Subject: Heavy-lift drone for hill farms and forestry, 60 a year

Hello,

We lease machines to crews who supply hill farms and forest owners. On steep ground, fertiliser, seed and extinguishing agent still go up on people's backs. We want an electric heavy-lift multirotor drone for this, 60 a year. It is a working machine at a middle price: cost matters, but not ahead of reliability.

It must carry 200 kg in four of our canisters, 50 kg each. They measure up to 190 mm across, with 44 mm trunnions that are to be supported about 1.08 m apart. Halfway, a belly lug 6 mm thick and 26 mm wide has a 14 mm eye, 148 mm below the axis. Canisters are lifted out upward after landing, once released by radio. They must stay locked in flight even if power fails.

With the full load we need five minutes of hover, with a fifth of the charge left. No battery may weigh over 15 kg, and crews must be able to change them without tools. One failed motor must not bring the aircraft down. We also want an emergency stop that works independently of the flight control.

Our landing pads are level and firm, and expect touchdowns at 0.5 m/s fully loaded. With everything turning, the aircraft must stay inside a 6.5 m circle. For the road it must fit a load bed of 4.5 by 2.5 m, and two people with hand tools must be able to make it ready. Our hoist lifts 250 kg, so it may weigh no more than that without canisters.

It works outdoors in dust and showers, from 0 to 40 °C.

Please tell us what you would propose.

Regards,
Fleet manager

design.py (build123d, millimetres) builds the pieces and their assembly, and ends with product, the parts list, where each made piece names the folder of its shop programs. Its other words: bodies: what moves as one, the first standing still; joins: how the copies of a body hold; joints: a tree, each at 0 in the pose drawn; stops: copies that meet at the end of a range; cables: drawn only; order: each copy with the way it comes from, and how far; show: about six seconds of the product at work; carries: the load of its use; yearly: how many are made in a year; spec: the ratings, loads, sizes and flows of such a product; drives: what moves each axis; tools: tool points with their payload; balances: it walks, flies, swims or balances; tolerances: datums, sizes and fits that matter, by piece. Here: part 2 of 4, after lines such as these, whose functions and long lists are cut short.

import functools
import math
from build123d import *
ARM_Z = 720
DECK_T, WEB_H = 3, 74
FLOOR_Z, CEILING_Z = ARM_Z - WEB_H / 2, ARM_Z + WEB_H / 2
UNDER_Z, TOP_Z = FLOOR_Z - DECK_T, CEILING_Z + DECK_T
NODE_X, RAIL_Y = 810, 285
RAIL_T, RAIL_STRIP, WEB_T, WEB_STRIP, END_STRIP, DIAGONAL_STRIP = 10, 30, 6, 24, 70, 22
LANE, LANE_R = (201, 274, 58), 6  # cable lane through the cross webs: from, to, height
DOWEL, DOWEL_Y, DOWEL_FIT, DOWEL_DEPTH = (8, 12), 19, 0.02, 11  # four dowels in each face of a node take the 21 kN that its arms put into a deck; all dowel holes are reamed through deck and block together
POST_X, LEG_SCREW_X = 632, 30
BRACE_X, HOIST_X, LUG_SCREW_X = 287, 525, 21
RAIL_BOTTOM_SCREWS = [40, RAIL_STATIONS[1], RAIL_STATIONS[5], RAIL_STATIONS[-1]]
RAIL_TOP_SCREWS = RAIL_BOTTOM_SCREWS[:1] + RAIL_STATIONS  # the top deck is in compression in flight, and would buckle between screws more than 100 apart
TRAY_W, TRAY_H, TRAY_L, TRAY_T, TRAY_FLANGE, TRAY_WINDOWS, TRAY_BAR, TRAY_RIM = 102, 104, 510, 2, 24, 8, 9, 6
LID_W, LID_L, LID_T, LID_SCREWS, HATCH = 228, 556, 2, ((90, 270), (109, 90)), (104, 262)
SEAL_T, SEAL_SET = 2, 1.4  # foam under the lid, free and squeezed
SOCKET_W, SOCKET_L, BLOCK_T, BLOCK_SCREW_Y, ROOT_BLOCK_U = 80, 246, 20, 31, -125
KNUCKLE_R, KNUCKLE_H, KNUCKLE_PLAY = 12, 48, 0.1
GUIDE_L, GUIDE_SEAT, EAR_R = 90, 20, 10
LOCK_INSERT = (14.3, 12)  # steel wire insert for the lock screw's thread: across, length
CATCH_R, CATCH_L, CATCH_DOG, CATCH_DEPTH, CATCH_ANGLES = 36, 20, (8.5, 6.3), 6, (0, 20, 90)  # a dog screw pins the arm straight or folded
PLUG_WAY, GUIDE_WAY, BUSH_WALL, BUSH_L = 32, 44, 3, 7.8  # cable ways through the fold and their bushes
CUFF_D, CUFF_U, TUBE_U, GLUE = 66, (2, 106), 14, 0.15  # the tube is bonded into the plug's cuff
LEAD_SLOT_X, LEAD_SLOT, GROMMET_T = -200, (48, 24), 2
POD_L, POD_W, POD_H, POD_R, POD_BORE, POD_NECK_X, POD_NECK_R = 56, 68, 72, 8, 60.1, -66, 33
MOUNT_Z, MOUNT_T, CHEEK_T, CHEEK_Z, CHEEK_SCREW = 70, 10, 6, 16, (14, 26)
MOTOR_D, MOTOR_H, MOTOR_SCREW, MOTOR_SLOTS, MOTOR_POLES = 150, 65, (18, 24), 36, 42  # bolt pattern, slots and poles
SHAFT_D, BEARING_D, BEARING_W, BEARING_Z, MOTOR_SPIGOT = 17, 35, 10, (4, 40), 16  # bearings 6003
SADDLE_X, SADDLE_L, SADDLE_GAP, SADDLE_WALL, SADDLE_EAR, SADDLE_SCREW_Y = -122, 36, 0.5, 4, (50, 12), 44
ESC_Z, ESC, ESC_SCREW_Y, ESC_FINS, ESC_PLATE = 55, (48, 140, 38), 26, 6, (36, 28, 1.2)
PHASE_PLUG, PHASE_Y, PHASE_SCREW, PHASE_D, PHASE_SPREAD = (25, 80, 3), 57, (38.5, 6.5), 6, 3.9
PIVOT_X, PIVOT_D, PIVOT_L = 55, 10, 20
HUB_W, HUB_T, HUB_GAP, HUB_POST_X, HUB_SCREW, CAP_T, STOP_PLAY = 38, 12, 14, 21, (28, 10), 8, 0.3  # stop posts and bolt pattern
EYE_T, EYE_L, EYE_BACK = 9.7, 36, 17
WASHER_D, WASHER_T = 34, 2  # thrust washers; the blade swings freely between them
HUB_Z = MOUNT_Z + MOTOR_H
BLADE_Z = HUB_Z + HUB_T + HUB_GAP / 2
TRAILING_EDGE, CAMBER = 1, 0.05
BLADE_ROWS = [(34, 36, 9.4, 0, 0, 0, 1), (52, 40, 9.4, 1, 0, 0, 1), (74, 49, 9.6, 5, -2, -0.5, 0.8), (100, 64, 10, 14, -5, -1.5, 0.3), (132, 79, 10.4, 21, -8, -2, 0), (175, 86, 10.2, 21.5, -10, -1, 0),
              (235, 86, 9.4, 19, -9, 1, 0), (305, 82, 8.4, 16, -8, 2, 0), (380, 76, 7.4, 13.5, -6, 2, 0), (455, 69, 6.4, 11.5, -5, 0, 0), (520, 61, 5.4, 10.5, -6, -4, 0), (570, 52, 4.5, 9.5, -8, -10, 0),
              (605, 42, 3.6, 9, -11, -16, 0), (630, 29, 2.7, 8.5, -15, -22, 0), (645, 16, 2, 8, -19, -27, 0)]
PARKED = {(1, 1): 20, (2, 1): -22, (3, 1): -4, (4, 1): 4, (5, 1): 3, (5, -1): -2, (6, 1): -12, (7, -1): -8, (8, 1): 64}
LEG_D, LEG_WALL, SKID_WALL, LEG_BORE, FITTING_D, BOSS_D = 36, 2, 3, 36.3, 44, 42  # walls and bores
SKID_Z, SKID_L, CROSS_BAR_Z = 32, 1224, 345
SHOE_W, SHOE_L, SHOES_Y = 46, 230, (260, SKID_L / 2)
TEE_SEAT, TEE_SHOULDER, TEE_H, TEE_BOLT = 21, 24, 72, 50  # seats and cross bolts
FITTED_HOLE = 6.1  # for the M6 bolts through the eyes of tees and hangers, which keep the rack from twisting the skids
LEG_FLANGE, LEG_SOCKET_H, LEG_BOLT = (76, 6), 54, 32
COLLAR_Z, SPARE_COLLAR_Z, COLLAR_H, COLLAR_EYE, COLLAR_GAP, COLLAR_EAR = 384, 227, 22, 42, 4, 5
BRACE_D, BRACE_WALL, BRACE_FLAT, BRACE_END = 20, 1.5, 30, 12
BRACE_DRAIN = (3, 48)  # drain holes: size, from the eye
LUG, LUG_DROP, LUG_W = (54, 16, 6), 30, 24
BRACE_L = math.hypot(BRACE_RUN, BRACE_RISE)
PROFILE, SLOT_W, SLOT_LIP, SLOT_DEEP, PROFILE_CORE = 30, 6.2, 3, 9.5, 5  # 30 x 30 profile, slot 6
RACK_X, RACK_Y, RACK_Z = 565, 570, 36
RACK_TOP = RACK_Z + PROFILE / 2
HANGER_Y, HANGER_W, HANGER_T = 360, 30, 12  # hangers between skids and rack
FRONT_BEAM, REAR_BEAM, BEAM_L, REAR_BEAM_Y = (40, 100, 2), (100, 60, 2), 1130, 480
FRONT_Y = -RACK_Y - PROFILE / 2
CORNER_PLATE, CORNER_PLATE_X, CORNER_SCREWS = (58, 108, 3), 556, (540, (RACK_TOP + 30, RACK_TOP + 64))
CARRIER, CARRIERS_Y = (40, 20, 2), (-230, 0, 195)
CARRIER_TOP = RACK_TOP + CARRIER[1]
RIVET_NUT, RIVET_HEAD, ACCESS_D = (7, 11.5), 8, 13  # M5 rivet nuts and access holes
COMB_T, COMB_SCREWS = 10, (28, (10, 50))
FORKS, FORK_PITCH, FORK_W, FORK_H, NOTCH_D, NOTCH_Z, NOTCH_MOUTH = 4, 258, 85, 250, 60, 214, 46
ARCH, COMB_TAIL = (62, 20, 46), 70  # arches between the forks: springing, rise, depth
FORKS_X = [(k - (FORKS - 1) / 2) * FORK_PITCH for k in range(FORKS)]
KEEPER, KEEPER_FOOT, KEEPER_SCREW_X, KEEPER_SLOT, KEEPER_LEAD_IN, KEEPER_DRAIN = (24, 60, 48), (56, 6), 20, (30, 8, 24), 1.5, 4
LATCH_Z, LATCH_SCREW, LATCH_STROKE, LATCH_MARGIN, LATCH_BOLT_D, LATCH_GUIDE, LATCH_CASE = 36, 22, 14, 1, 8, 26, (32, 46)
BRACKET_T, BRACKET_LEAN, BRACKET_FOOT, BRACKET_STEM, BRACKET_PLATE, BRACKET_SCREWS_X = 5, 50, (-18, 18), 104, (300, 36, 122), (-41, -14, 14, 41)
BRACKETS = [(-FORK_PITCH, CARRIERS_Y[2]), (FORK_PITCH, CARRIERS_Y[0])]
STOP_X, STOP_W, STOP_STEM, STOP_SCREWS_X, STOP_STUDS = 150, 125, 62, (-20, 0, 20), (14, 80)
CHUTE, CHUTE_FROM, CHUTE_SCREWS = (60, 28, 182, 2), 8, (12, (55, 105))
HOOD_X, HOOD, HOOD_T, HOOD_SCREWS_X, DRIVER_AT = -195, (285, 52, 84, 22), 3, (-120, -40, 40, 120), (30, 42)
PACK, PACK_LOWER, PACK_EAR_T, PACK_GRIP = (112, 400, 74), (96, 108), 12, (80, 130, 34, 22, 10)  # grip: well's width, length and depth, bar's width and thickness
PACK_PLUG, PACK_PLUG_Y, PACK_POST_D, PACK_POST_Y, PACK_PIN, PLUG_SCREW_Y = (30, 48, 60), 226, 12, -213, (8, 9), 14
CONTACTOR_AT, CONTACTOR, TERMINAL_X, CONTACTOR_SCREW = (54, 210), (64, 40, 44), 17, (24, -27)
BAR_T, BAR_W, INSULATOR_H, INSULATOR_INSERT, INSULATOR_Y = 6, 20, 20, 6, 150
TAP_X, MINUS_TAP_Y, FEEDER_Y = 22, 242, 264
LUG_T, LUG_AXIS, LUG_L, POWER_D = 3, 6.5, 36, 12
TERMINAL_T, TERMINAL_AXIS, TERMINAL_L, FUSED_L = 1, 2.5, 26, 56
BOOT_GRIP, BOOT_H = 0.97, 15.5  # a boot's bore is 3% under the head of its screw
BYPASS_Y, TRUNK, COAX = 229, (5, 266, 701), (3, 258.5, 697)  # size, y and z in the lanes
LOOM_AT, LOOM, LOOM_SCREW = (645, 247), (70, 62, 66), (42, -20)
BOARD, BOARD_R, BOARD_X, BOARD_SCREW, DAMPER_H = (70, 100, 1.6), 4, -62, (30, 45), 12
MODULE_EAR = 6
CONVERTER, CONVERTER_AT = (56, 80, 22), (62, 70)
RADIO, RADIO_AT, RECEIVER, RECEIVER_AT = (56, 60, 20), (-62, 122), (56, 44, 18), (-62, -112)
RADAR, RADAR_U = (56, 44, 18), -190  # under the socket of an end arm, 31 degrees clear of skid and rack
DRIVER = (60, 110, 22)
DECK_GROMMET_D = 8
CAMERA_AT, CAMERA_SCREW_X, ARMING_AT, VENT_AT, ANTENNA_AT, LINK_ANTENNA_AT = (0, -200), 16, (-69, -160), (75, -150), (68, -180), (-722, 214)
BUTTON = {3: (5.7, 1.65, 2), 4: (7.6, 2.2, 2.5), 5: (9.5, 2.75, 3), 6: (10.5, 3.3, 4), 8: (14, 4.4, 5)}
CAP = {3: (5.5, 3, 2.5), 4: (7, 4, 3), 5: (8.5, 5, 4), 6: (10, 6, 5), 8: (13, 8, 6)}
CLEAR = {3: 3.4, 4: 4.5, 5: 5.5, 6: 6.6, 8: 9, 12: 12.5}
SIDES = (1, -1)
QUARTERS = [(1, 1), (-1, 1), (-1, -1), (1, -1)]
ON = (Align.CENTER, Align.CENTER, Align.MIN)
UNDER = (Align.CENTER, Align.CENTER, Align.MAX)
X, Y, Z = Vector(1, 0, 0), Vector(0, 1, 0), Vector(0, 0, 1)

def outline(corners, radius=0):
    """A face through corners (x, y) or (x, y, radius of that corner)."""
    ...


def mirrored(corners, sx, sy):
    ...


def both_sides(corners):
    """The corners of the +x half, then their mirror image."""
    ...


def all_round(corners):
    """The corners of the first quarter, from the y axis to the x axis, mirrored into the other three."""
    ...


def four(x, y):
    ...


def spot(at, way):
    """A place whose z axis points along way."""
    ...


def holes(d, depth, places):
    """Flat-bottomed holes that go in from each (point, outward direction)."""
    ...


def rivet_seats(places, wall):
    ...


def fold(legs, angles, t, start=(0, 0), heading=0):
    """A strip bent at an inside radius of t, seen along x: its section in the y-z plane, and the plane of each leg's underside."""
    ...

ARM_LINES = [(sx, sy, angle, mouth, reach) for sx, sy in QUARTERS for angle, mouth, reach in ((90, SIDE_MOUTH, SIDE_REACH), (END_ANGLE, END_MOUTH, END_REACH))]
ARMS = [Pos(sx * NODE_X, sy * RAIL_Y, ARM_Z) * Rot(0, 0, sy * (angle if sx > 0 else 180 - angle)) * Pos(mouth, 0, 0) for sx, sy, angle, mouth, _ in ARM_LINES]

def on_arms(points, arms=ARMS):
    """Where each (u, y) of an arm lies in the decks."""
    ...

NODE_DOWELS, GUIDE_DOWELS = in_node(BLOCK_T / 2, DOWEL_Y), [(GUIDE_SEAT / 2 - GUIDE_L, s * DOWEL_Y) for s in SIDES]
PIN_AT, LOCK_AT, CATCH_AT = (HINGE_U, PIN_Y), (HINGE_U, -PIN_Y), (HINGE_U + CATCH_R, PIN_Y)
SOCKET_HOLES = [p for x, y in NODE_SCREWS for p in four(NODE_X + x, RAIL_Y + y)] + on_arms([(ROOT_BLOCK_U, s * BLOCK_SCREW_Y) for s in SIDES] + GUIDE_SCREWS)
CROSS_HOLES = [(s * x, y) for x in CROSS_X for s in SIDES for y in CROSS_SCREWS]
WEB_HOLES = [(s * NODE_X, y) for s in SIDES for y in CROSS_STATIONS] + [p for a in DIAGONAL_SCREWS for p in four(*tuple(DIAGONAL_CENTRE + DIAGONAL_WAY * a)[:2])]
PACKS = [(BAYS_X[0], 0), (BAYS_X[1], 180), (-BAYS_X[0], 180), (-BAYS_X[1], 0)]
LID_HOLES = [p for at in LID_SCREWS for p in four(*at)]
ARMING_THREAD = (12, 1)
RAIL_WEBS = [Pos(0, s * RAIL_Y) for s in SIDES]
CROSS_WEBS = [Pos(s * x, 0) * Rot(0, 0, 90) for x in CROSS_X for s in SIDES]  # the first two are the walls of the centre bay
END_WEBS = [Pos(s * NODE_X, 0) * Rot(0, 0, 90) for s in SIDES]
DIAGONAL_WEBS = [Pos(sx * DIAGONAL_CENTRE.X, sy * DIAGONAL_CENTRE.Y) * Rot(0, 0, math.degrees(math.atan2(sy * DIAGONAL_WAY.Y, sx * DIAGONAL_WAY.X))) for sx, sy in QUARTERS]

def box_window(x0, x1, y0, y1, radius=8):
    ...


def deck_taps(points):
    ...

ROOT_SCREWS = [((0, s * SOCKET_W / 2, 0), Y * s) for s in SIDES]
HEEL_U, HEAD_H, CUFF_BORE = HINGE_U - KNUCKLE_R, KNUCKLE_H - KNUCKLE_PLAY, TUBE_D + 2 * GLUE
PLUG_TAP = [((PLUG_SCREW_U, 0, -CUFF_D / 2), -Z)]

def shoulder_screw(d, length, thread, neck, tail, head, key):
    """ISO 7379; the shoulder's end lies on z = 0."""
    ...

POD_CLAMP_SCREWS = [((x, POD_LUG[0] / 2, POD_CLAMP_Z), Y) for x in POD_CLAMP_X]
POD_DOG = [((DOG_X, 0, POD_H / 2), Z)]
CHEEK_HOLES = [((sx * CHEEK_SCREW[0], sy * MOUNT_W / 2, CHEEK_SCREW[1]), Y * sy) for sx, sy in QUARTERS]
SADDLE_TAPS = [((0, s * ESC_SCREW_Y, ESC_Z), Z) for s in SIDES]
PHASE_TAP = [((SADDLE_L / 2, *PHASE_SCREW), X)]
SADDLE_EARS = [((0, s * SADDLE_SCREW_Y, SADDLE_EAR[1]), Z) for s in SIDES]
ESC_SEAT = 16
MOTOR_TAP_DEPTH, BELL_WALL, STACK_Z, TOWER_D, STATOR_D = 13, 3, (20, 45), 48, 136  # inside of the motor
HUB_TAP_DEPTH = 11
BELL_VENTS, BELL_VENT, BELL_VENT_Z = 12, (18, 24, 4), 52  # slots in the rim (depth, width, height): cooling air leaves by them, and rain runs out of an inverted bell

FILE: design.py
def make_motor_bell():
    r, top, shaft, seat = MOTOR_D / 2, MOTOR_H - 5, SHAFT_D / 2 - 0.02, BEARING_Z[1] + BEARING_W
    with BuildPart() as bell:
        with BuildSketch(Plane.XZ):
            add(outline([(0, 1), (11, 1), (11, BEARING_Z[0] - 0.05), (shaft, BEARING_Z[0] - 0.05), (shaft, seat + 0.05), (11, seat + 0.05), (11, seat + 2), (38, seat + 2), (42, top - 4), (r - BELL_WALL, top - 6), (r - BELL_WALL, 8),
                         (r - 1, 8), (r, 9), (r, top - 7), (r - 1, top - 6.5), (r - 1, top - 5), (r, top - 4.5), (r, top - 2), (r - 2, top), (42, top), (37, MOTOR_H),
                         (MOTOR_SPIGOT / 2 - 0.02, MOTOR_H), (MOTOR_SPIGOT / 2 - 0.02, MOTOR_H + 17), (MOTOR_SPIGOT / 2 - 1, MOTOR_H + 18), (0, MOTOR_H + 18)]))
        revolve(axis=Axis.Z)
        with BuildSketch(Plane.XY.offset(STACK_Z[0])):
            with PolarLocations(STATOR_D / 2 + 2.7, MOTOR_POLES):
                Rectangle(4, 8)
        extrude(amount=STACK_Z[1] - STACK_Z[0])
        with BuildSketch(Plane.XY.offset(BELL_VENT_Z)):
            with PolarLocations(r + 1 - BELL_VENT[0] / 2, BELL_VENTS):
                Rectangle(*BELL_VENT[:2])
        extrude(amount=BELL_VENT[2], mode=Mode.SUBTRACT)
        holes(5, HUB_TAP_DEPTH, [((x, y, MOTOR_H), Z) for x, y in four(*HUB_SCREW)])
    return bell.part


# ---------------------------------------------------------------- propellers
HUB_POST_END = PIVOT_X - HUB_W / 2 - STOP_PLAY
CAP_SINK, HUB_SCREW_SINK = CAP_T + HUB_GAP - PIVOT_L, 3


def make_hub():
    with BuildPart() as hub:
        with BuildSketch():
            SlotCenterToCenter(2 * PIVOT_X, HUB_W)
        extrude(amount=HUB_T)
        with Locations(*[(s * (HUB_POST_X + HUB_POST_END) / 2, 0, HUB_T) for s in SIDES]):
            Box(HUB_POST_END - HUB_POST_X, HUB_W, HUB_GAP, align=ON)
        holes(MOTOR_SPIGOT, HUB_T, [((0, 0, HUB_T), Z)])
        holes(8, HUB_T, [((s * PIVOT_X, 0, HUB_T), Z) for s in SIDES])
        holes(CLEAR[5], HUB_T + HUB_GAP, [((x, y, 0), -Z) for x, y in four(*HUB_SCREW)])
    return hub.part


def make_hub_cap():
    with BuildPart() as cap:
        with BuildSketch():
            SlotCenterToCenter(2 * PIVOT_X, HUB_W)
        extrude(amount=CAP_T)
        with Locations(*[(s * PIVOT_X, 0, CAP_T) for s in SIDES]):
            CounterBoreHole(PIVOT_D / 2, 9, CAP_SINK)
        with Locations(*[(x, y, CAP_T) for x, y in four(*HUB_SCREW)]):
            CounterBoreHole(CLEAR[5] / 2, 5, HUB_SCREW_SINK)
    return cap.part


def blade_point(row, along, face, hand):
    """A point of a section: along the chord from the leading edge (0 to 1), on the upper (1) or lower (-1) face or the camber line (0)."""
    x, chord, t, pitch, sweep, rise, square = row
    s = min(max(along, 0), 1)
    foil = 5 * (t - TRAILING_EDGE / 3) * (0.297 * math.sqrt(s) - 0.126 * s - 0.352 * s**2 + 0.284 * s**3 - 0.103 * s**4)
    block = (t - TRAILING_EDGE / 2) / 2 * math.sqrt(1 - abs(2 * s - 1) ** 3)
    half = foil + square * (block - foil) + s * TRAILING_EDGE / 2
    run, angle = chord * (0.5 - along), math.radians(pitch)
    return Vector(x, hand * (sweep + run * math.cos(angle)), rise + run * math.sin(angle) + (1 - square) * CAMBER * chord * (4 * along * (1 - along) - 0.6) + face * half)


def aerofoil(hand):
    """hand 1 lifts when it turns anticlockwise, seen from above."""
    steps = range(-10, 11)
    sections = []
    for row in BLADE_ROWS:
        points = [blade_point(row, (1 - math.cos(k * math.pi / 10)) / 2, math.copysign(1, k), hand) for k in steps]
        sections.append(Face(Wire([Edge.make_spline(points, parameters=list(steps)), Edge.make_line(points[-1], points[0])])))
    with BuildPart() as foil:
        loft(sections)
    return foil.part


def blade(hand):
    foil, half = aerofoil(hand), HUB_W / 2
    with BuildPart() as part:
        with BuildSketch():
            add(outline([(-EYE_BACK, half, EYE_BACK), (EYE_L, half, 4), (EYE_L, -half, 4), (-EYE_BACK, -half, EYE_BACK)]))
        extrude(amount=EYE_T / 2, both=True)
        holes(PIVOT_D + 0.1, EYE_T, [((0, 0, EYE_T / 2), Z)])
        add(foil)
    return part.part


def make_ccw_blade():
    return blade(1)


def make_cw_blade():
    return blade(-1)


def make_blade_washer():
    with BuildPart() as washer:
        Cylinder(WASHER_D / 2, WASHER_T)
        Cylinder(PIVOT_D / 2 + 0.1, WASHER_T, mode=Mode.SUBTRACT)
    return washer.part


def make_pivot_screw():
    return shoulder_screw(PIVOT_D, PIVOT_L, 8, 2.8, 13, (16, 7), 5)


# ---------------------------------------------------------------- legs
POST_Z = (SKID_Z + TEE_SEAT, UNDER_Z - LEG_FLANGE[1])
POST_BOLTS = [SKID_Z + TEE_BOLT, CROSS_BAR_Z, UNDER_Z - LEG_BOLT]
POST_HOLES = list(zip((CLEAR[5], FITTED_HOLE, CLEAR[5]), POST_BOLTS))
SKID_BOLTS = [s * y for y in (RAIL_Y, HANGER_Y) for s in SIDES]
CROSS_BAR_END, CROSS_BAR_BOLTS = RAIL_Y - TEE_SEAT, [s * (RAIL_Y - TEE_BOLT) for s in SIDES]


def leg_tube(ends, wall, cross_holes):
    with BuildPart() as tube:
        with BuildSketch(Plane.XY.offset(ends[0])):
            Circle(LEG_D / 2)
            Circle(LEG_D / 2 - wall, mode=Mode.SUBTRACT)
        extrude(amount=ends[1] - ends[0])
        for d, z in cross_holes:
            holes(d, LEG_D, [((LEG_D / 2, 0, z), X)])
    return tube.part


def make_post():
    return leg_tube(POST_Z, LEG_WALL, POST_HOLES)


def make_cross_bar():
    return leg_tube((-CROSS_BAR_END, CROSS_BAR_END), LEG_WALL, [(CLEAR[5], z) for z in CROSS_BAR_BOLTS])


def make_skid():
    return leg_tube((-SKID_L / 2, SKID_L / 2), SKID_WALL, [(FITTED_HOLE, z) for z in SKID_BOLTS])


def make_skid_shoe():
    """Round the skid's axis, z; the sole lies toward -y."""
    drop = SKID_Z - SHOE_W / 2
    with BuildPart() as shoe:
        with BuildSketch():
            with Locations((0, -drop / 2)):
                SlotCenterToCenter(drop, SHOE_W, rotation=90)
            Circle(LEG_D / 2, mode=Mode.SUBTRACT)
        extrude(amount=-SHOE_L)
    return shoe.part


def make_tee():
    r = FITTING_D / 2
    with BuildPart() as tee:
        with BuildSketch(Plane.XZ):
            add(outline(both_sides([(r, TEE_SHOULDER), (r, -r, r)])))
        extrude(amount=r, both=True)
        with Locations((0, 0, TEE_SHOULDER)):
            Cylinder(BOSS_D / 2, TEE_H - TEE_SHOULDER, align=ON)
        holes(LEG_BORE, FITTING_D, [((0, r, 0), Y)])
        holes(LEG_BORE, TEE_H - TEE_SEAT, [((0, 0, TEE_H), Z)])
        holes(FITTED_HOLE, FITTING_D, [((r, 0, 0), X)])
        holes(CLEAR[5], FITTING_D, [((r, 0, TEE_BOLT), X)])
    return tee.part


def make_leg_socket():
    """The flange's face lies on z = 0, the socket points up."""
    with BuildPart() as socket:
        with BuildSketch():
            RectangleRounded(LEG_FLANGE[0], FITTING_D, 14)
        extrude(amount=LEG_FLANGE[1])
        Cylinder(BOSS_D / 2, LEG_SOCKET_H, align=ON)
        holes(LEG_BORE, LEG_SOCKET_H - LEG_FLANGE[1], [((0, 0, LEG_SOCKET_H), Z)])
        holes(CLEAR[5], LEG_FLANGE[1], [((s * LEG_SCREW_X, 0, 0), -Z) for s in SIDES])
        holes(CLEAR[5], FITTING_D, [((FITTING_D / 2, 0, LEG_BOLT), X)])
    return socket.part


COLLAR_HALF = COLLAR_GAP / 2 + COLLAR_EAR


def make_brace_collar():
    with BuildPart() as collar:
        with BuildSketch() as plan:
            Circle(FITTING_D / 2)
            add(box_window(0, COLLAR_EYE + 10, -COLLAR_HALF, COLLAR_HALF, 1))
            fillet([v for v in plan.vertices() if 10 < v.X < FITTING_D / 2], 6)
            Circle(LEG_D / 2, mode=Mode.SUBTRACT)
            Rectangle(2 * COLLAR_EYE, COLLAR_GAP, align=(Align.MIN, Align.CENTER), mode=Mode.SUBTRACT)
        extrude(amount=COLLAR_H / 2, both=True)
        holes(CLEAR[6], 2 * COLLAR_HALF, [((COLLAR_EYE, COLLAR_HALF, 0), Y)])
    return collar.part


def make_brace():
    """Along x from eye to eye; the pressed ends lie flat across y."""
    flat, width, fade = 2 * BRACE_WALL, math.pi * (BRACE_D - BRACE_WALL) / 2 + BRACE_WALL, 1.2 * BRACE_D
    start = BRACE_FLAT - BRACE_END

    def oval(x, share, wall):
        thick, wide = flat + share * (BRACE_D - flat) - 2 * wall, width + share * (BRACE_D - width) - 2 * wall
        return Plane.YZ.offset(x) * outline(four(thick / 2, wide / 2), thick / 2)

    with BuildPart() as brace:
        extrude(oval(-BRACE_END, 0, 0), BRACE_FLAT, dir=X)
        loft([oval(start, 0, 0), oval(start + fade, 0.999, 0)])
        extrude(oval(start + fade, 0.999, 0), BRACE_L / 2 - start - fade, dir=X)
        loft([oval(start + 0.02 * fade, 0.02, BRACE_WALL), oval(start + fade, 0.999, BRACE_WALL)], mode=Mode.SUBTRACT)
        extrude(oval(start + fade, 0.999, BRACE_WALL), BRACE_L / 2 - start - fade, dir=X, mode=Mode.SUBTRACT)
        holes(CLEAR[6], flat, [((0, flat / 2, 0), Y)])
        holes(BRACE_DRAIN[0], BRACE_D, [((BRACE_DRAIN[1], BRACE_D / 2, 0), Y)])
        mirror(about=Plane.YZ.offset(BRACE_L / 2))
    return brace.part


def make_lug():
    """Hangs from z = 0; the brace lies against the face of its ear."""
    length, width, t = LUG
    with BuildPart() as lug:
        with BuildSketch(Plane.XZ):
            add(outline(both_sides([(length / 2, 0), (length / 2, -t), (LUG_W / 2, -t, 3.5), (LUG_W / 2, -LUG_DROP - LUG_W / 2, LUG_W / 2)])))
        extrude(amount=width / 2, both=True)
        with Locations((0, BRACE_WALL, -t)):
            Box(length, width, length, align=(Align.CENTER, Align.MAX, Align.MAX), mode=Mode.SUBTRACT)
        holes(CLEAR[6], width, [((0, width / 2, -LUG_DROP), Y)])
        holes(CLEAR[5], t, [((s * LUG_SCREW_X, 0, 0), Z) for s in SIDES])
    return lug.part


# ---------------------------------------------------------------- rack
HANGER_REACH, HANGER_SEAT = POST_X - RACK_X, RACK_TOP - SKID_Z


def make_hanger():
    """Round the skid, which runs along y; the arm reaches toward -x, over the rack's end rail."""
    r, top, tip = FITTING_D / 2, HANGER_SEAT + HANGER_T, -HANGER_REACH - PROFILE / 2
    with BuildPart() as hanger:
        with BuildSketch(Plane.XZ):
            add(outline([(r, -r, r), (r, top, r), (tip, top, 2), (tip, HANGER_SEAT), (-r, HANGER_SEAT, 8), (-r, -r, r)]))
            Circle(LEG_BORE / 2, mode=Mode.SUBTRACT)
        extrude(amount=HANGER_W / 2, both=True)
        holes(FITTED_HOLE, FITTING_D, [((r, 0, 0), X)])
        holes(CLEAR[6], HANGER_T, [((-HANGER_REACH, 0, top), Z)])
    return hanger.part


def profile_corners():
    """Outline and voids of the slotted profile."""
    half, lip, floor = PROFILE / 2, PROFILE / 2 - SLOT_LIP, PROFILE / 2 - SLOT_DEEP
    slot = [(SLOT_W / 2, half), (SLOT_W / 2, lip), (8, lip), (8, lip - 2), (floor - 2, floor)]
    side = [(-half + 1, half), *mirrored(slot, -1, 1), *slot[::-1], (half - 1, half)]
    turns = [lambda x, y: (x, y), lambda x, y: (y, -x), lambda x, y: (-x, -y), lambda x, y: (-y, x)]
    return [turn(*p) for turn in turns for p in side], [[(sx * 11.6 + x, sy * 11.6 + y) for x, y in four(1.8, 1.8)] for sx, sy in QUARTERS]


CORE_TAP_DEPTH = 24
CROSS_RAILS_X = (-RACK_X, 0, RACK_X)
LONG_RAIL_L, CROSS_RAIL_L = 2 * RACK_X + PROFILE, 2 * RACK_Y - PROFILE
LONG_RAIL_HOLES = [((x, PROFILE / 2, 0), Y) for x in CROSS_RAILS_X]
BEAM_SCREW_HOLES = [((x, 0, -PROFILE / 2), -Z) for x in FORKS_X]
HANGER_HOLES = [((s * HANGER_Y, 0, -PROFILE / 2), -Z) for s in SIDES]
CORE_TAPS = [((s * CROSS_RAIL_L / 2, 0, 0), X * s) for s in SIDES]
SEAT_TAP_DEPTH, SEAT_TAPS = 12, [((y, 0, PROFILE / 2), Z) for y in (REAR_BEAM_Y, *CARRIERS_Y)]


def rack_rail(length, *rows):
    rim, voids = profile_corners()
    with BuildPart() as rail:
        with BuildSketch(Plane.YZ):
            add(outline(rim))
            add([outline(v) for v in voids], mode=Mode.SUBTRACT)
            Circle(PROFILE_CORE / 2, mode=Mode.SUBTRACT)
        extrude(amount=length / 2, both=True)
        for d, depth, places in rows:
            holes(d, depth, places)
    return rail.part


def make_long_rail():
    return rack_rail(LONG_RAIL_L, (CLEAR[6], PROFILE, LONG_RAIL_HOLES), (CLEAR[5], PROFILE, BEAM_SCREW_HOLES))


def make_cross_rail():
    return rack_rail(CROSS_RAIL_L, (6, CORE_TAP_DEPTH, CORE_TAPS))


def make_end_rail():
    """A solid bar, since the stores load it 180 outside the hangers."""
    with BuildPart() as rail:
        Box(CROSS_RAIL_L, PROFILE, PROFILE)
        holes(6, CORE_TAP_DEPTH, CORE_TAPS)
        holes(6, SEAT_TAP_DEPTH, SEAT_TAPS)
        holes(CLEAR[6], PROFILE, HANGER_HOLES)
    return rail.part


def box_tube(size, length, nuts, screws):
    """Along x, standing on z = 0, with seats for rivet nuts; its own screws go in through the top wall and clamp the lower one."""
    w, h, wall = size
    with BuildPart() as tube:
        with BuildSketch(Plane.YZ):
            with Locations((0, h / 2)):
                Rectangle(w, h)
                Rectangle(w - 2 * wall, h - 2 * wall, mode=Mode.SUBTRACT)
        extrude(amount=length / 2, both=True)
        rivet_seats(nuts, wall)
        if screws:
            holes(ACCESS_D, wall, screws)
            holes(CLEAR[6], h, screws)
    return tube.part


COMB_HOLES = [(x + s * COMB_SCREWS[0], z) for x in FORKS_X for s in SIDES for z in COMB_SCREWS[1]]
CORNER_NUTS = [((s * CORNER_SCREWS[0], -FRONT_BEAM[0] / 2, z - RACK_TOP), -Y) for s in SIDES for z in CORNER_SCREWS[1]]
FRONT_BEAM_NUTS = CORNER_NUTS + [((x, FRONT_BEAM[0] / 2, z), Y) for x, z in COMB_HOLES] + [((x, (PROFILE - FRONT_BEAM[0]) / 2, 0), -Z) for x in FORKS_X]
REAR_BEAM_NUTS = [((x, REAR_BEAM[0] / 2, z), Y) for x, z in COMB_HOLES]
REAR_BEAM_HOLES = [((x, 0, REAR_BEAM[1]), Z) for x in CROSS_RAILS_X]
CARRIER_HOLES = [((x, 0, CARRIER[1]), Z) for x in CROSS_RAILS_X]
BRACKET_SCREWS = [(x + step, y) for x, y in BRACKETS for step in BRACKET_SCREWS_X] + [(STOP_X + step, CARRIERS_Y[2]) for step in STOP_SCREWS_X]
HOOD_SCREWS = [(HOOD_X + step, CARRIERS_Y[0]) for step in HOOD_SCREWS_X]
KEEPER_SCREWS = [(x + s * KEEPER_SCREW_X, CARRIERS_Y[1]) for x in FORKS_X for s in SIDES]
CARRIER_NUTS = [[((x, 0, CARRIER[1]), Z) for x, y in BRACKET_SCREWS + HOOD_SCREWS + KEEPER_SCREWS if y == row] for row in CARRIERS_Y]


def make_front_beam():
    return box_tube(FRONT_BEAM, BEAM_L, FRONT_BEAM_NUTS, [])


def make_rear_beam():
    return box_tube(REAR_BEAM, LONG_RAIL_L, REAR_BEAM_NUTS, REAR_BEAM_HOLES)


def make_front_carrier():
    return box_tube(CARRIER, LONG_RAIL_L, CARRIER_NUTS[0], CARRIER_HOLES)


def make_middle_carrier():
    return box_tube(CARRIER, LONG_RAIL_L, CARRIER_NUTS[1], CARRIER_HOLES)


def make_rear_carrier():
    return box_tube(CARRIER, LONG_RAIL_L, CARRIER_NUTS[2], CARRIER_HOLES)


def make_cradle_comb():
    spring, rise, depth = ARCH
    span = FORK_PITCH - FORK_W
    with BuildPart() as comb:
        with BuildSketch() as plate:
            with Locations(*[(x, 0) for x in FORKS_X]):
                add(outline(both_sides([(FORK_W / 2, FORK_H, 8), (FORK_W / 2, 0, 2)])))
            for x in FORKS_X[:-1]:
                a = x + FORK_W / 2
                under, over = (Edge.make_three_point_arc((a, z), (a + span / 2, z + rise), (a + span, z)) for z in (spring, spring + depth))
                add(Face(Wire([under, over, *(Edge.make_line(under @ f, over @ f) for f in (0, 1))])))
            add([box_window(s * FORKS_X[-1], s * (FORKS_X[-1] + FORK_W / 2 + COMB_TAIL), spring, spring + depth, 4) for s in SIDES])
            fillet([v for v in plate.vertices() if spring - 1 < v.Y < spring + depth + 1 and any(abs(abs(v.X - x) - FORK_W / 2) < 1e-6 for x in FORKS_X)], 6)
            with Locations(*[(x, NOTCH_Z) for x in FORKS_X]):
                Circle(NOTCH_D / 2, mode=Mode.SUBTRACT)
                add(outline(both_sides([(NOTCH_MOUTH / 2 + 6, FORK_H - NOTCH_Z + 1), (NOTCH_MOUTH / 2, FORK_H - NOTCH_Z - 10, 6), (NOTCH_MOUTH / 2, 0)])), mode=Mode.SUBTRACT)
            with Locations(*COMB_HOLES):
                Circle(CLEAR[5] / 2, mode=Mode.SUBTRACT)
        extrude(amount=COMB_T)
    return comb.part


def corner_plate_holes():
    """In the plate's own x and y, for the corner at +x."""
    return [(CLEAR[6], (RACK_X - CORNER_PLATE_X, RACK_Z))] + [(CLEAR[5], (CORNER_SCREWS[0] - CORNER_PLATE_X, z)) for z in CORNER_SCREWS[1]]


def make_corner_plate():
    w, h, t = CORNER_PLATE
    with BuildPart() as plate:
        with BuildSketch():
            add(box_window(-w / 2, w / 2, RACK_Z - PROFILE / 2, RACK_Z - PROFILE / 2 + h, 3))
            for d, at in corner_plate_holes():
                with Locations(at):
                    Circle(d / 2, mode=Mode.SUBTRACT)
        extrude(amount=t / 2, both=True)
    return plate.part


BRACKET_FOLD = dict(legs=[BRACKET_FOOT[1] - BRACKET_FOOT[0], BRACKET_PLATE[2]], angles=[90 - BRACKET_LEAN], t=BRACKET_T, start=(BRACKET_FOOT[0], 0))
BRACKET_BACK = fold(**BRACKET_FOLD)[1][1]
CHUTE_HOLES = [(s * CHUTE_SCREWS[0], y) for s in SIDES for y in CHUTE_SCREWS[1]]
STUD_HOLES = [(s * STOP_STUDS[0], STOP_STUDS[1]) for s in SIDES]


def bracket(stem, screws_x, width, openings):
    _, low, high = BRACKET_PLATE
    section, _ = fold(**{**BRACKET_FOLD, "legs": [BRACKET_FOLD["legs"][0], low]})
    with BuildPart() as plate:
        extrude(section, stem / 2, dir=X, both=True)
        with BuildSketch(BRACKET_BACK):
            add(box_window(-width / 2, width / 2, low, high, 4))
            for d, at in openings:
                with Locations(at):
                    Circle(d / 2, mode=Mode.SUBTRACT)
        extrude(amount=BRACKET_T)
        holes(CLEAR[5], BRACKET_T, [((x, 0, 0), -Z) for x in screws_x])
    return plate.part


def make_release_bracket():
    width, low, high = BRACKET_PLATE
    wings = [(11, (s * (width / 2 - x), y)) for s in SIDES for x in (16, 62) for y in (low + 17, high - 17)]
    return bracket(BRACKET_STEM, BRACKET_SCREWS_X, width, wings + [(4, at) for at in CHUTE_HOLES])


def make_stop_bracket():
    return bracket(STOP_STEM, STOP_SCREWS_X, STOP_W, [(8, at) for at in STUD_HOLES])


CHUTE_FOLD = dict(legs=[CHUTE[1] - 2 * CHUTE[3], CHUTE[0] - 4 * CHUTE[3], CHUTE[1] - 2 * CHUTE[3]], angles=[90, 90], t=CHUTE[3], start=(-CHUTE[0] / 2, CHUTE[1]), heading=-90)


def make_chute():
    with BuildPart() as chute:
        extrude(fold(**CHUTE_FOLD)[0], CHUTE[2], dir=X)
        holes(CLEAR[4], CHUTE[3], [((along - CHUTE_FROM, across, 0), -Z) for across, along in CHUTE_HOLES])
    return chute.part


HOOD_FOLD = dict(legs=[HOOD[1] - 2 * HOOD_T, HOOD[2] - 4 * HOOD_T, HOOD[3]], angles=[90, 90], t=HOOD_T, start=(BRACKET_FOOT[0], 0))
HOOD_WALL_Y = BRACKET_FOOT[0] + HOOD[1] - HOOD_T
HOOD_TAPS = [((DRIVER_AT[0] + s * (DRIVER[1] / 2 + MODULE_EAR), HOOD_WALL_Y, DRIVER_AT[1]), -Y) for s in SIDES]


def make_driver_hood():
    with BuildPart() as hood:
        extrude(fold(**HOOD_FOLD)[0], HOOD[0] / 2, dir=X, both=True)
        holes(CLEAR[5], HOOD_T, [((x, 0, 0), -Z) for x in HOOD_SCREWS_X])
        holes(3, HOOD_T, HOOD_TAPS)
    return hood.part


KEEPER_HOLES = [(d, ((KEEPER[0] / 2, y, z), X)) for d, y, z in ((LATCH_BOLT_D + 0.5, 0, LATCH_Z), (CLEAR[4], LATCH_SCREW, LATCH_Z), (CLEAR[4], -LATCH_SCREW, LATCH_Z), (KEEPER_DRAIN, 0, KEEPER[2] - KEEPER_SLOT[2]))]


def make_keeper():
    """A store's lug drops into its slot, and the bolt crosses from one cheek into the other."""
    length, width, depth = KEEPER_SLOT
    with BuildPart() as keeper:
        Box(KEEPER_FOOT[0], KEEPER[1], KEEPER_FOOT[1], align=ON)
        Box(*KEEPER, align=ON)
        with BuildSketch(Plane.XY.offset(KEEPER[2])):
            SlotOverall(length, width, rotation=90)
        extrude(amount=-depth, mode=Mode.SUBTRACT)
        chamfer(keeper.faces().sort_by(Axis.Z)[-1].inner_wires()[0].edges(), KEEPER_LEAD_IN)
        for d, place in KEEPER_HOLES:
            holes(d, KEEPER[0], [place])
        holes(CLEAR[5], KEEPER_FOOT[1], [((s * KEEPER_SCREW_X, 0, 0), -Z) for s in SIDES])
    return keeper.part


def make_latch_body():
    """Its flange lies on z = 0, the case behind it; a gear motor throws the bolt by a crank, which stands at dead centre at both ends."""
    with BuildPart() as body:
        with BuildSketch():
            SlotCenterToCenter(2 * LATCH_SCREW, 16, rotation=90)
        extrude(amount=-8)
        Cylinder(LATCH_CASE[0] / 2, LATCH_CASE[1], align=UNDER)
        chamfer(body.edges().group_by(Axis.Z)[0], 3)
        holes(LATCH_BOLT_D + 0.1, LATCH_GUIDE + LATCH_STROKE, [((0, 0, 0), Z)])
        holes(4, 8, [((0, s * LATCH_SCREW, 0), Z) for s in SIDES])
    return body.part


def make_latch_bolt():
    cheek = (KEEPER[0] - KEEPER_SLOT[1]) / 2
    with BuildPart() as bolt:
        with Locations((0, 0, -LATCH_GUIDE)):
            Cylinder(LATCH_BOLT_D / 2, LATCH_GUIDE + cheek + LATCH_STROKE - LATCH_MARGIN, align=ON)
        chamfer(bolt.edges().group_by(Axis.Z)[-1], 0.8)
    return bolt.part


def make_rivet_nut():
    """Its countersunk head is flush with z = 0."""
    r, head = RIVET_NUT[0] / 2, RIVET_HEAD / 2
    with BuildPart() as nut:
        with BuildSketch(Plane.XZ):
            add(outline([(2.5, 0), (head, 0), (r, r - head), (r, 0.5 - RIVET_NUT[1]), (r - 0.5, -RIVET_NUT[1]), (2.5, -RIVET_NUT[1])]))
        revolve(axis=Axis.Z)
    return nut.part


def make_slot_nut():
    """Slot 6, M6; its shoulders lie on z = 0."""
    with BuildPart() as nut:
        with BuildSketch(Plane.YZ):
            add(outline(both_sides([(2.95, 0.9), (2.95, 0), (5.3, 0), (5.3, -3.2), (3.5, -5)])))
        extrude(amount=8.5, both=True)
        Cylinder(3, 20, mode=Mode.SUBTRACT)
    return nut.part


# ---------------------------------------------------------------- electrics
MINUS_Z, PLUS_Z = FLOOR_Z + INSULATOR_H, FLOOR_Z + CONTACTOR[2]
FEEDERS_Z = [z + BAR_T + LUG_AXIS for z in (PLUS_Z, MINUS_Z)]
PACK_LEADS = [(CONTACTOR_AT[1], PLUS_Z + LUG_AXIS), (MINUS_TAP_Y, FEEDERS_Z[1])]  # y and z, plus and minus
PACK_FOOT_Z = UNDER_Z - TRAY_H + TRAY_T - FLOOR_Z
PACK_PINS = [((0, y, PACK_PLUG[2]), -Z) for y, _ in PACK_LEADS]
PACK_SCREWS = [((0, y, PACK_PLUG[2] + PACK_EAR_T), Z) for y in (PACK_PLUG_Y, PACK_POST_Y)]
PLUG_THREADS = [((0, PACK_PLUG_Y, PACK_PLUG[2]), Z)] + [((0, PACK_PLUG_Y + s * PLUG_SCREW_Y, 0), -Z) for s in SIDES]
INSERT_DEPTH = 12


def make_pack():
    """z = 0 is the floor of the frame; the lower part stands in the tray, and the contacts lie sunk in the nose."""
    waist, (well_w, well_l, well_deep, bar_w, bar_t) = PACK_FOOT_Z + PACK_LOWER[1], PACK_GRIP
    top = waist + PACK[2]
    with BuildPart() as pack:
        with BuildSketch(Plane.XZ):
            add(outline(both_sides([(PACK[0] / 2, top, 5), (PACK[0] / 2, waist, 3), (PACK_LOWER[0] / 2, waist), (PACK_LOWER[0] / 2, PACK_FOOT_Z, 5)])))
        extrude(amount=PACK[1] / 2, both=True)
        with BuildSketch(Plane.XY.offset(top)):
            RectangleRounded(well_w, well_l, 12)
        extrude(amount=-well_deep, mode=Mode.SUBTRACT)
        with BuildSketch(Plane.XZ):
            with Locations((0, top - bar_t / 2)):
                SlotOverall(bar_w, bar_t)
        extrude(amount=well_l / 2, both=True)
        with BuildSketch(Plane.XY.offset(PACK_PLUG[2])):
            add(box_window(-PACK_PLUG[0] / 2, PACK_PLUG[0] / 2, PACK[1] / 2 - 5, PACK_PLUG_Y + PACK_PLUG[1] / 2, 4))
            with Locations((0, PACK_POST_Y + 10)):
                SlotCenterToCenter(20, 20, rotation=90)
        extrude(amount=PACK_EAR_T)
        holes(CLEAR[5], PACK_EAR_T, PACK_SCREWS)
        holes(PACK_PIN[0], PACK_PIN[1] + 1, PACK_PINS)
    return pack.part


def make_pack_plug():
    with BuildPart() as plug:
        with BuildSketch():
            with Locations((0, PACK_PLUG_Y)):
                RectangleRounded(*PACK_PLUG[:2], 2)
        extrude(amount=PACK_PLUG[2])
        with Locations(*[at for at, _ in PACK_PINS]):
            Cylinder(PACK_PIN[0] / 2, PACK_PIN[1], align=ON)
        chamfer(plug.edges().group_by(Axis.Z)[-1], 2)
        holes(5, INSERT_DEPTH, PLUG_THREADS)
    return plug.part


def make_pack_post():
    return pillar(PACK_POST_D, PACK_PLUG[2], 5, INSERT_DEPTH)


def make_pack_screw():
    """DIN 464, M5 x 20."""
    with BuildPart() as screw:
        with BuildSketch(Plane.XZ):
            add(outline([(0, -20), (2, -20), (2.5, -19.5), (2.5, 0), (5, 0), (5, 7.5, 1), (10, 7.5, 0.5), (10, 11.5, 0.5), (0, 11.5)]))
        revolve(axis=Axis.Z)
    return screw.part


def make_contactor():
    w, d, h = CONTACTOR
    with BuildPart() as contactor:
        with BuildSketch():
            RectangleRounded(w, d, 6)
        extrude(amount=h - 3)
        with BuildSketch():
            RectangleRounded(w, -2 * CONTACTOR_SCREW[1] + 12, 5)
            Rectangle(2 * w, d, align=(Align.CENTER, Align.MIN), mode=Mode.SUBTRACT)
        extrude(amount=4)
        with Locations(*[(s * TERMINAL_X, 0) for s in SIDES]):
            Cylinder(9, h, align=ON)
        holes(8, 14, [((s * TERMINAL_X, 0, h), Z) for s in SIDES])
        holes(CLEAR[5], 4, [((s * CONTACTOR_SCREW[0], CONTACTOR_SCREW[1], 4), Z) for s in SIDES])
    return contactor.part


BAR_HEAD, BAR_END = TAP_X + 12, FEEDER_Y + 11
PLUS_TAPS, MINUS_TAPS = four(TAP_X, FEEDER_Y), four(TAP_X, FEEDER_Y) + four(TAP_X, MINUS_TAP_Y)
PLUS_HOLES = four(CONTACTOR_AT[0] - TERMINAL_X, CONTACTOR_AT[1])


def busbar(quarter, taps, d, plain):
    with BuildPart() as bar:
        with BuildSketch():
            add(outline(all_round(quarter), 4))
            for size, points in ((6, taps), (d, plain)):
                with Locations(*points):
                    Circle(size / 2, mode=Mode.SUBTRACT)
        extrude(amount=BAR_T)
    return bar.part


def make_plus_bar():
    arm, y = PLUS_HOLES[0][0] + 11, CONTACTOR_AT[1]
    return busbar([(BAR_HEAD, BAR_END), (BAR_HEAD, FEEDER_Y - 11), (BAR_W, FEEDER_Y - 11), (BAR_W, y + 12), (arm, y + 12), (arm, y - 12), (BAR_W / 2, y - 12)], PLUS_TAPS, CLEAR[8], PLUS_HOLES)


def make_minus_bar():
    return busbar([(BAR_HEAD, BAR_END), (BAR_HEAD, MINUS_TAP_Y - 11), (BAR_W / 2, MINUS_TAP_Y - 11)], MINUS_TAPS, CLEAR[6], [(0, s * INSULATOR_Y) for s in SIDES])


def pillar(d, h, thread, depth):
    with BuildPart() as body:
        Cylinder(d / 2, h, align=ON)
        holes(thread, depth, [((0, 0, 0), -Z), ((0, 0, h), Z)])
    return body.part


def make_insulator():
    return pillar(22, INSULATOR_H, 6, INSULATOR_INSERT)


def make_damper():
    return pillar(10, DAMPER_H, 3, 5)


PALM = {6: 9, 8: 10}  # half of a lug's width, by its screw


def round_ended(half, reach):
    return outline([(-half, -half, half), (reach, -half), (reach, half), (-half, half, half)])


def cable_lug(screw):
    with BuildPart() as lug:
        with BuildSketch():
            add(round_ended(PALM[screw], 15))
            Circle(screw / 2 + 0.2, mode=Mode.SUBTRACT)
        extrude(amount=LUG_T)
        with BuildSketch(Plane.YZ.offset(14)):
            with Locations((0, LUG_AXIS + 0.1)):
                Circle(LUG_AXIS)
        extrude(amount=LUG_L - 14)
    return lug.part


def make_bar_lug():
    return cable_lug(6)


def make_contactor_lug():
    return cable_lug(8)


def ring_terminal(screw, fused):
    with BuildPart() as terminal:
        with BuildSketch():
            Circle(screw)
            Rectangle(15, 5, align=(Align.MIN, Align.CENTER))
            Circle(screw / 2 + 0.2, mode=Mode.SUBTRACT)
        extrude(amount=TERMINAL_T)
        for start, end, d in [(14, TERMINAL_L, 4.8)] + [(TERMINAL_L, FUSED_L, 10)] * fused:
            with BuildSketch(Plane.YZ.offset(start)):
                with Locations((0, TERMINAL_AXIS)):
                    Circle(d / 2)
            extrude(amount=end - start)
    return terminal.part


def make_fused_terminal():
    return ring_terminal(8, True)


def make_ring_terminal():
    return ring_terminal(6, False)

def lug_boot(screw, wall, notch=0):
    """Grips the screw's head and covers the lug, whose barrel is sleeved with heat-shrink tube; a thin lead leaves by the notch."""
    inner, head, start = PALM[screw] + 0.3, CAP[screw][0], LUG_T + 2.5
    with BuildPart() as boot:
        extrude(round_ended(inner + wall, LUG_L), BOOT_H)
        extrude(round_ended(inner, LUG_L), BOOT_H - 2, mode=Mode.SUBTRACT)
        if notch:
            Box(notch, 30, 5, align=ON, mode=Mode.SUBTRACT)
        with BuildSketch(Plane.XY.offset(start)):
            Circle(head / 2 + 2)
            Circle(BOOT_GRIP * head / 2, mode=Mode.SUBTRACT)
        extrude(amount=BOOT_H - 2 - start)
    return boot.part


def make_terminal_boot():
    return lug_boot(8, 2, 7)


def make_bar_boot():
    return lug_boot(6, 1.5)


LANE_LEADS = [(POWER_D, y, z) for y, z in PACK_LEADS + [(FEEDER_Y, z) for z in FEEDERS_Z]] + [TRUNK, COAX]
LANE_HOLES = [(d + 0.2, (y, z - ARM_Z)) for d, y, z in LANE_LEADS]


def make_lane_bush():
    """Fills a cross web's lane, and carries the leads clear of its edges."""
    with BuildPart() as bush:
        with BuildSketch():
            add(box_window(LANE[0], LANE[1], -LANE[2] / 2, LANE[2] / 2, LANE_R))
            for d, at in LANE_HOLES:
                with Locations(at):
                    Circle(d / 2, mode=Mode.SUBTRACT)
        extrude(amount=WEB_T / 2, both=True)
    return bush.part


def make_loom_block():
    with BuildPart() as block:
        Box(*LOOM, align=ON)
        chamfer(block.edges().group_by(Axis.Z)[-1], 2)
        with BuildSketch():
            with Locations((0, LOOM_SCREW[1])):
                SlotCenterToCenter(2 * LOOM_SCREW[0], 14)
        extrude(amount=4)
        holes(CLEAR[5], 4, [((s * LOOM_SCREW[0], LOOM_SCREW[1], 4), Z) for s in SIDES])
    return block.part


def module(size):
    ear = size[1] / 2 + MODULE_EAR
    with BuildPart() as case:
        with BuildSketch():
            RectangleRounded(size[0], size[1], 4)
        extrude(amount=size[2])
        chamfer(case.edges().group_by(Axis.Z)[-1], 1.5)
        with BuildSketch():
            SlotCenterToCenter(2 * ear, 10, rotation=90)
        extrude(amount=3)
        holes(CLEAR[3], 3, [((0, s * ear, 3), Z) for s in SIDES])
    return case.part


def make_converter():
    return module(CONVERTER)


def make_radio():
    return module(RADIO)


def make_stop_receiver():
    return module(RECEIVER)


def make_radar():
    return module(RADAR)


def make_release_driver():
    return module(DRIVER)


def make_flight_board():
    with BuildPart() as board:
        with BuildSketch():
            RectangleRounded(*BOARD[:2], BOARD_R)
            with Locations(*four(*BOARD_SCREW)):
                Circle(1.6, mode=Mode.SUBTRACT)
        extrude(amount=BOARD[2])
    return board.part


def make_camera():
    """Hangs from z = 0 and looks down and along -y, between the trays."""
    with BuildPart() as camera:
        with BuildSketch():
            SlotCenterToCenter(2 * CAMERA_SCREW_X, 16)
        extrude(amount=-3)
        Cylinder(8, 30, align=UNDER)
        with Locations(Pos(0, 0, -40) * Rot(115, 0, 0)):
            Box(34, 30, 34)
            Cylinder(11, 32, align=ON)
        holes(CLEAR[3], 3, [((s * CAMERA_SCREW_X, 0, 0), Z) for s in SIDES])
    return camera.part


def make_deck_grommet():
    r, lip = DECK_GROMMET_D / 2, 1.5
    with BuildPart() as grommet:
        with BuildSketch(Plane.XZ):
            add(outline([(2, -lip), (r + lip, -lip, 1), (r + lip, 0), (r, 0), (r, DECK_T), (r + 0.7, DECK_T), (r - 0.5, DECK_T + lip), (2, DECK_T + lip)]))
        revolve(axis=Axis.Z)
    return grommet.part


def make_arming_plug():
    with BuildPart() as plug:
        Cylinder(ARMING_THREAD[0] / 2, 12, align=ON)
        with BuildSketch():
            RegularPolygon(8, 6, major_radius=False)
        extrude(amount=-5)
        Cylinder(7, 38, align=UNDER)
        fillet(plug.edges().group_by(Axis.Z)[0], 3)
    return plug.part


def make_vent():
    """Lets the barometers breathe through a membrane; its head hangs from z = 0."""
    with BuildPart() as vent:
        Cylinder(ARMING_THREAD[0] / 2, 12, align=ON)
        with BuildSketch():
            RegularPolygon(8, 6, major_radius=False)
        extrude(amount=-6)
    return vent.part


def stub_antenna(d, h):
    with BuildPart() as antenna:
        Cylinder(d / 2, h, align=ON)
        fillet(antenna.edges().group_by(Axis.Z)[-1], 3)
        Cylinder(5, 10, align=UNDER)
    return antenna.part


def make_antenna():
    return stub_antenna(30, 60)


def make_link_antenna():
    return stub_antenna(14, 80)


# ---------------------------------------------------------------- screws and nuts
@functools.cache
def make_screw(kind, d, length):
    across, high, key = (BUTTON if kind == "ISO7380" else CAP)[d]
    r = across / 2
    head = [(r, 0.15 * high), (0.72 * r, 0.72 * high), (0.42 * r + 0.3, high)] if kind == "ISO7380" else [(r, 0.9 * high), (0.9 * r, high)]
    with BuildPart() as screw:
        with BuildSketch(Plane.XZ):
            add(outline([(0, -length), (0.39 * d, -length), (d / 2, 0.11 * d - length), (d / 2, 0), (r, 0), *head, (0, high)]))
        revolve(axis=Axis.Z)
        with BuildSketch(Plane.XY.offset(high)):
            RegularPolygon(key / 2, 6, major_radius=False)
        extrude(amount=-0.55 * high, mode=Mode.SUBTRACT)
    return screw.part


def make_washer(screw, d, t):
    with BuildPart() as washer:
        Cylinder(d / 2, t, align=ON)
        Cylinder(screw / 2 + 0.2, t, align=ON, mode=Mode.SUBTRACT)
    return washer.part


def make_nut(d, flats, high, collar=0):
    with BuildPart() as nut:
        with BuildSketch():
            RegularPolygon(flats / 2, 6, major_radius=False)
        extrude(amount=high)
        if collar:
            Cylinder(0.46 * flats, high + collar, align=ON)
        Cylinder(d / 2, high + collar, align=ON, mode=Mode.SUBTRACT)
    return nut.part


# ---------------------------------------------------------------- where each copy stands
def spots(frames, features, lift=0):
    """Each (point, outward direction) in each frame, lifted along that direction."""
    return [frame * spot(Vector(at) + way * lift, way) for frame in frames for at, way in features]


def above(points, z):
    return [Pos(x, y, z) for x, y in points]


def below(points, z):
    return [Pos(x, y, z) * FLIP for x, y in points]


def turn(degrees):
    return Rot(0, 0, degrees)


FLIP, UPRIGHT_PLATE, ALONG_Y = Rot(180, 0, 0), Rot(90, 0, 0), Rot(-90, 0, 0)
NODES = [Pos(sx * NODE_X, sy * RAIL_Y, ARM_Z) * Rot(180 * (sy < 0), 180 * (sx < 0), 0) for sx, sy in QUARTERS]
REACHES = [line[-1] for line in ARM_LINES]
PODS = [arm * Pos(reach, 0, 0) for arm, reach in zip(ARMS, REACHES)]
ROTORS = [(k, level) for k in range(len(ARMS)) for level in SIDES]
UPPER_SPIN = (1, -1, -1, 1, 1, -1, -1, 1)  # neighbours turn opposite ways
SPINS = [UPPER_SPIN[k] * level for k, level in ROTORS]
HALVES = [PODS[k] * (Pos() if level > 0 else FLIP) for k, level in ROTORS]
MOTORS = [half * Pos(0, 0, MOUNT_Z) for half in HALVES]
SADDLES = [half * Pos(SADDLE_X, 0, 0) for half in HALVES]
HEADINGS = [PODS[k] * turn(90 + PARKED.get((k + 1, level), 0)) for k, level in ROTORS]
HUBS = [heading * (Pos() if level > 0 else FLIP) * Pos(0, 0, HUB_Z) for heading, (_, level) in zip(HEADINGS, ROTORS)]
BLADES = [(r, s, HEADINGS[r] * Pos(s * PIVOT_X, 0, level * BLADE_Z) * turn(90)) for r, (_, level) in enumerate(ROTORS) for s in SIDES]
POSTS = four(POST_X, RAIL_Y)
TEES = above(POSTS, SKID_Z) + [Pos(x, y, CROSS_BAR_Z) * Rot(math.copysign(90, y), 0, 0) for x, y in POSTS]
COLLARS = [Pos(x, y, COLLAR_Z) * turn(180 * (x > 0)) for x, y in POSTS] + [Pos(POST_X, -RAIL_Y, SPARE_COLLAR_Z) * turn(180)]
HANGERS = [Pos(x, y, SKID_Z) * turn(180 * (x < 0)) for x, y in four(POST_X, HANGER_Y)]
HANGER_SCREWS = four(RACK_X, HANGER_Y)
LEG_BOLTS = [((x + math.copysign(d / 2, x), y, z), X * math.copysign(1, x), d) for x, y in POSTS
             for y, z, d in ((y, SKID_Z, FITTING_D), (y, POST_BOLTS[0], BOSS_D), (y, CROSS_BAR_Z, FITTING_D), (math.copysign(CROSS_BAR_BOLTS[0], y), CROSS_BAR_Z, BOSS_D),
                             (y, POST_BOLTS[2], BOSS_D), (math.copysign(HANGER_Y, y), SKID_Z, FITTING_D))]
CORE_SEATS = [((x, s * (-FRONT_Y + CORNER_PLATE[2] * (s < 0 and x != 0)), RACK_Z), Y * s) for s in SIDES for x in CROSS_RAILS_X]
BEAM_SEATS = [(x, -RACK_Y) for x in FORKS_X]
BRACE_LUGS = above(four(BRACE_X, RAIL_Y), UNDER_Z)
STANDS, STOP_STAND = above(BRACKETS, CARRIER_TOP), Pos(STOP_X, CARRIERS_Y[2], CARRIER_TOP) * turn(180)
SLOPES = [stand * BRACKET_BACK.location for stand in STANDS]
KEEPERS = above([(x, CARRIERS_Y[1]) for x in FORKS_X], CARRIER_TOP)
LATCHES = [keeper * Pos(-KEEPER[0] / 2, 0, LATCH_Z) * Rot(0, 90, 0) for keeper in KEEPERS]
HOOD_STAND = Pos(HOOD_X, CARRIERS_Y[0], CARRIER_TOP)
COMBS = [Pos(0, y + COMB_T, RACK_TOP) * UPRIGHT_PLATE for y in (FRONT_Y + FRONT_BEAM[0], REAR_BEAM_Y + REAR_BEAM[0] / 2)]
CORNER_PLATES = [Pos(s * CORNER_PLATE_X, FRONT_Y - CORNER_PLATE[2] / 2, 0) * turn(180 * (s < 0)) * UPRIGHT_PLATE for s in SIDES]
BOX_SECTIONS = {name: (Pos(0, y, RACK_TOP), nuts) for name, y, nuts in zip(("Front beam", "Rear beam", "Front carrier", "Middle carrier", "Rear carrier"),
                                                                         (FRONT_Y + FRONT_BEAM[0] / 2, REAR_BEAM_Y, *CARRIERS_Y), (FRONT_BEAM_NUTS, REAR_BEAM_NUTS, *CARRIER_NUTS))}
RACK_SCREWS = [(x, y) for y in (REAR_BEAM_Y, *CARRIERS_Y) for x in CROSS_RAILS_X]
PACK_PLACES = [Pos(x, 0, FLOOR_Z) * turn(angle) for x, angle in PACKS]
LUG_SEATS = [(x, y, z + BAR_T) for points, z in ((MINUS_TAPS, MINUS_Z), (PLUS_TAPS, PLUS_Z)) for x, y in points]
BAR_LUGS = [Pos(x, y, z) * turn(180 * (x < 0)) for x, y, z in LUG_SEATS]
PACK_TERMINALS = four(CONTACTOR_AT[0] + TERMINAL_X, CONTACTOR_AT[1])
PACK_LUGS = [Pos(x, y, PLUS_Z) * turn(180 * (x < 0)) for x, y in PACK_TERMINALS]
INSULATORS = [(0, s * INSULATOR_Y) for s in SIDES]
LID_Z = TOP_Z + SEAL_SET


def upright(webs):
    return [Pos(0, 0, ARM_Z) * place * UPRIGHT_PLATE for place in webs]


def strap_stations(reach):
    """Where the straps lie on an arm, and how far the signal lead has wound round the tube by then."""
    first, middle, last, wound = 320, 0.6 * reach, reach - 238, 415
    return [(CUFF_U[1] + 16, 270), (first, 0), (middle, wound * (middle - first) / (last - first)), (last, wound)]


AT = {
    "Bottom deck": [Pos(0, 0, UNDER_Z)],
    "Top deck": [Pos(0, 0, CEILING_Z)],
    "Rail web": upright(RAIL_WEBS),
    "Bay wall": upright(CROSS_WEBS[:2]),
    "Cross web": upright(CROSS_WEBS[2:]),
    "End web": upright(END_WEBS),
    "Diagonal web": upright(DIAGONAL_WEBS),
    "Corner node": NODES,
    "Root block": [arm * Pos(ROOT_BLOCK_U, 0, 0) for arm in ARMS],
    "Guide block": ARMS,
    "Dowel": [dowel for k, node in enumerate(NODES) for frames, points in (([node], NODE_DOWELS), (ARMS[2 * k:2 * k + 2], GUIDE_DOWELS)) for dowel in spots(frames, deck_taps(points), DECK_T - DOWEL[1])],
    "Tray": [Pos(x, 0, UNDER_Z) * turn(90) for x, _ in PACKS],
    "Lid seal": [Pos(0, 0, TOP_Z)],
    "Lid": [Pos(0, 0, LID_Z)],
    "Bottom web screw": below(CROSS_HOLES, UNDER_Z - TRAY_T) + below(WEB_HOLES, UNDER_Z),
    "Top web screw": above(CROSS_HOLES + WEB_HOLES, TOP_Z),
    "Bottom deck screw": below(SOCKET_HOLES + [p for x in RAIL_BOTTOM_SCREWS for p in four(x, RAIL_Y)], UNDER_Z),
    "Top deck screw": above(SOCKET_HOLES + [p for x in RAIL_TOP_SCREWS for p in four(x, RAIL_Y)], TOP_Z),
    "Lid screw": above(LID_HOLES, LID_Z + LID_T),
    "Hinge root": ARMS,
    "Root screw": spots([arm * Pos(ROOT_BLOCK_U, 0, 0) for arm in ARMS], ROOT_SCREWS),
    "Guide bush": [arm * Pos(GUIDE_SEAT - GUIDE_L, 0, 0) for arm in ARMS],
    "Hinge plug": ARMS,
    "Plug bush": [arm * Pos(u, 0, 0) for arm in ARMS for u in (HEEL_U, TUBE_U - BUSH_L)],
    "Hinge pin": above(on_arms([PIN_AT]), UNDER_Z),
    "Hinge nut": below(on_arms([PIN_AT]), UNDER_Z),
    "Lock screw": above(on_arms([LOCK_AT]), UNDER_Z),
    "Lock insert": above(on_arms([LOCK_AT]), FLOOR_Z + (WEB_H - KNUCKLE_H) / 4 - LOCK_INSERT[1] / 2),
    "Catch screw": above(on_arms([CATCH_AT]), ARM_Z + HEAD_H / 2 - CATCH_DEPTH),
    "Side tube": ARMS[::2],
    "End tube": ARMS[1::2],
    "Plug screw": spots(ARMS, PLUG_TAP),
    "Strap": [arm * Pos(u, 0, 0) * Rot(angle, 0, 0) for arm, reach in zip(ARMS, REACHES) for u, angle in strap_stations(reach)],
    "Grommet": [half * Pos(LEAD_SLOT_X, 0, 0) for half in HALVES],
    "Saddle": SADDLES,
    "Saddle screw": spots(SADDLES, SADDLE_EARS[:1]),
    "Controller": [saddle * Pos(0, 0, ESC_Z) for saddle in SADDLES],
    "Controller screw": spots(SADDLES, SADDLE_TAPS, ESC_SEAT),
    "Phase plug": [saddle * Pos(SADDLE_L / 2, PHASE_Y, 0) for saddle in SADDLES],
    "Phase plug screw": spots(SADDLES, PHASE_TAP, PHASE_PLUG[2]),
    "Pod clamp": PODS,
    "Clamp screw": spots(PODS, POD_CLAMP_SCREWS),
    "Dog screw": spots(PODS, POD_DOG),
    "Motor mount": HALVES,
    "Cheek screw": spots(HALVES, CHEEK_HOLES),
    "Pod cover": [pod * Pos(POD_L / 2, 0, 0) * Plane.YZ.location for pod in PODS],
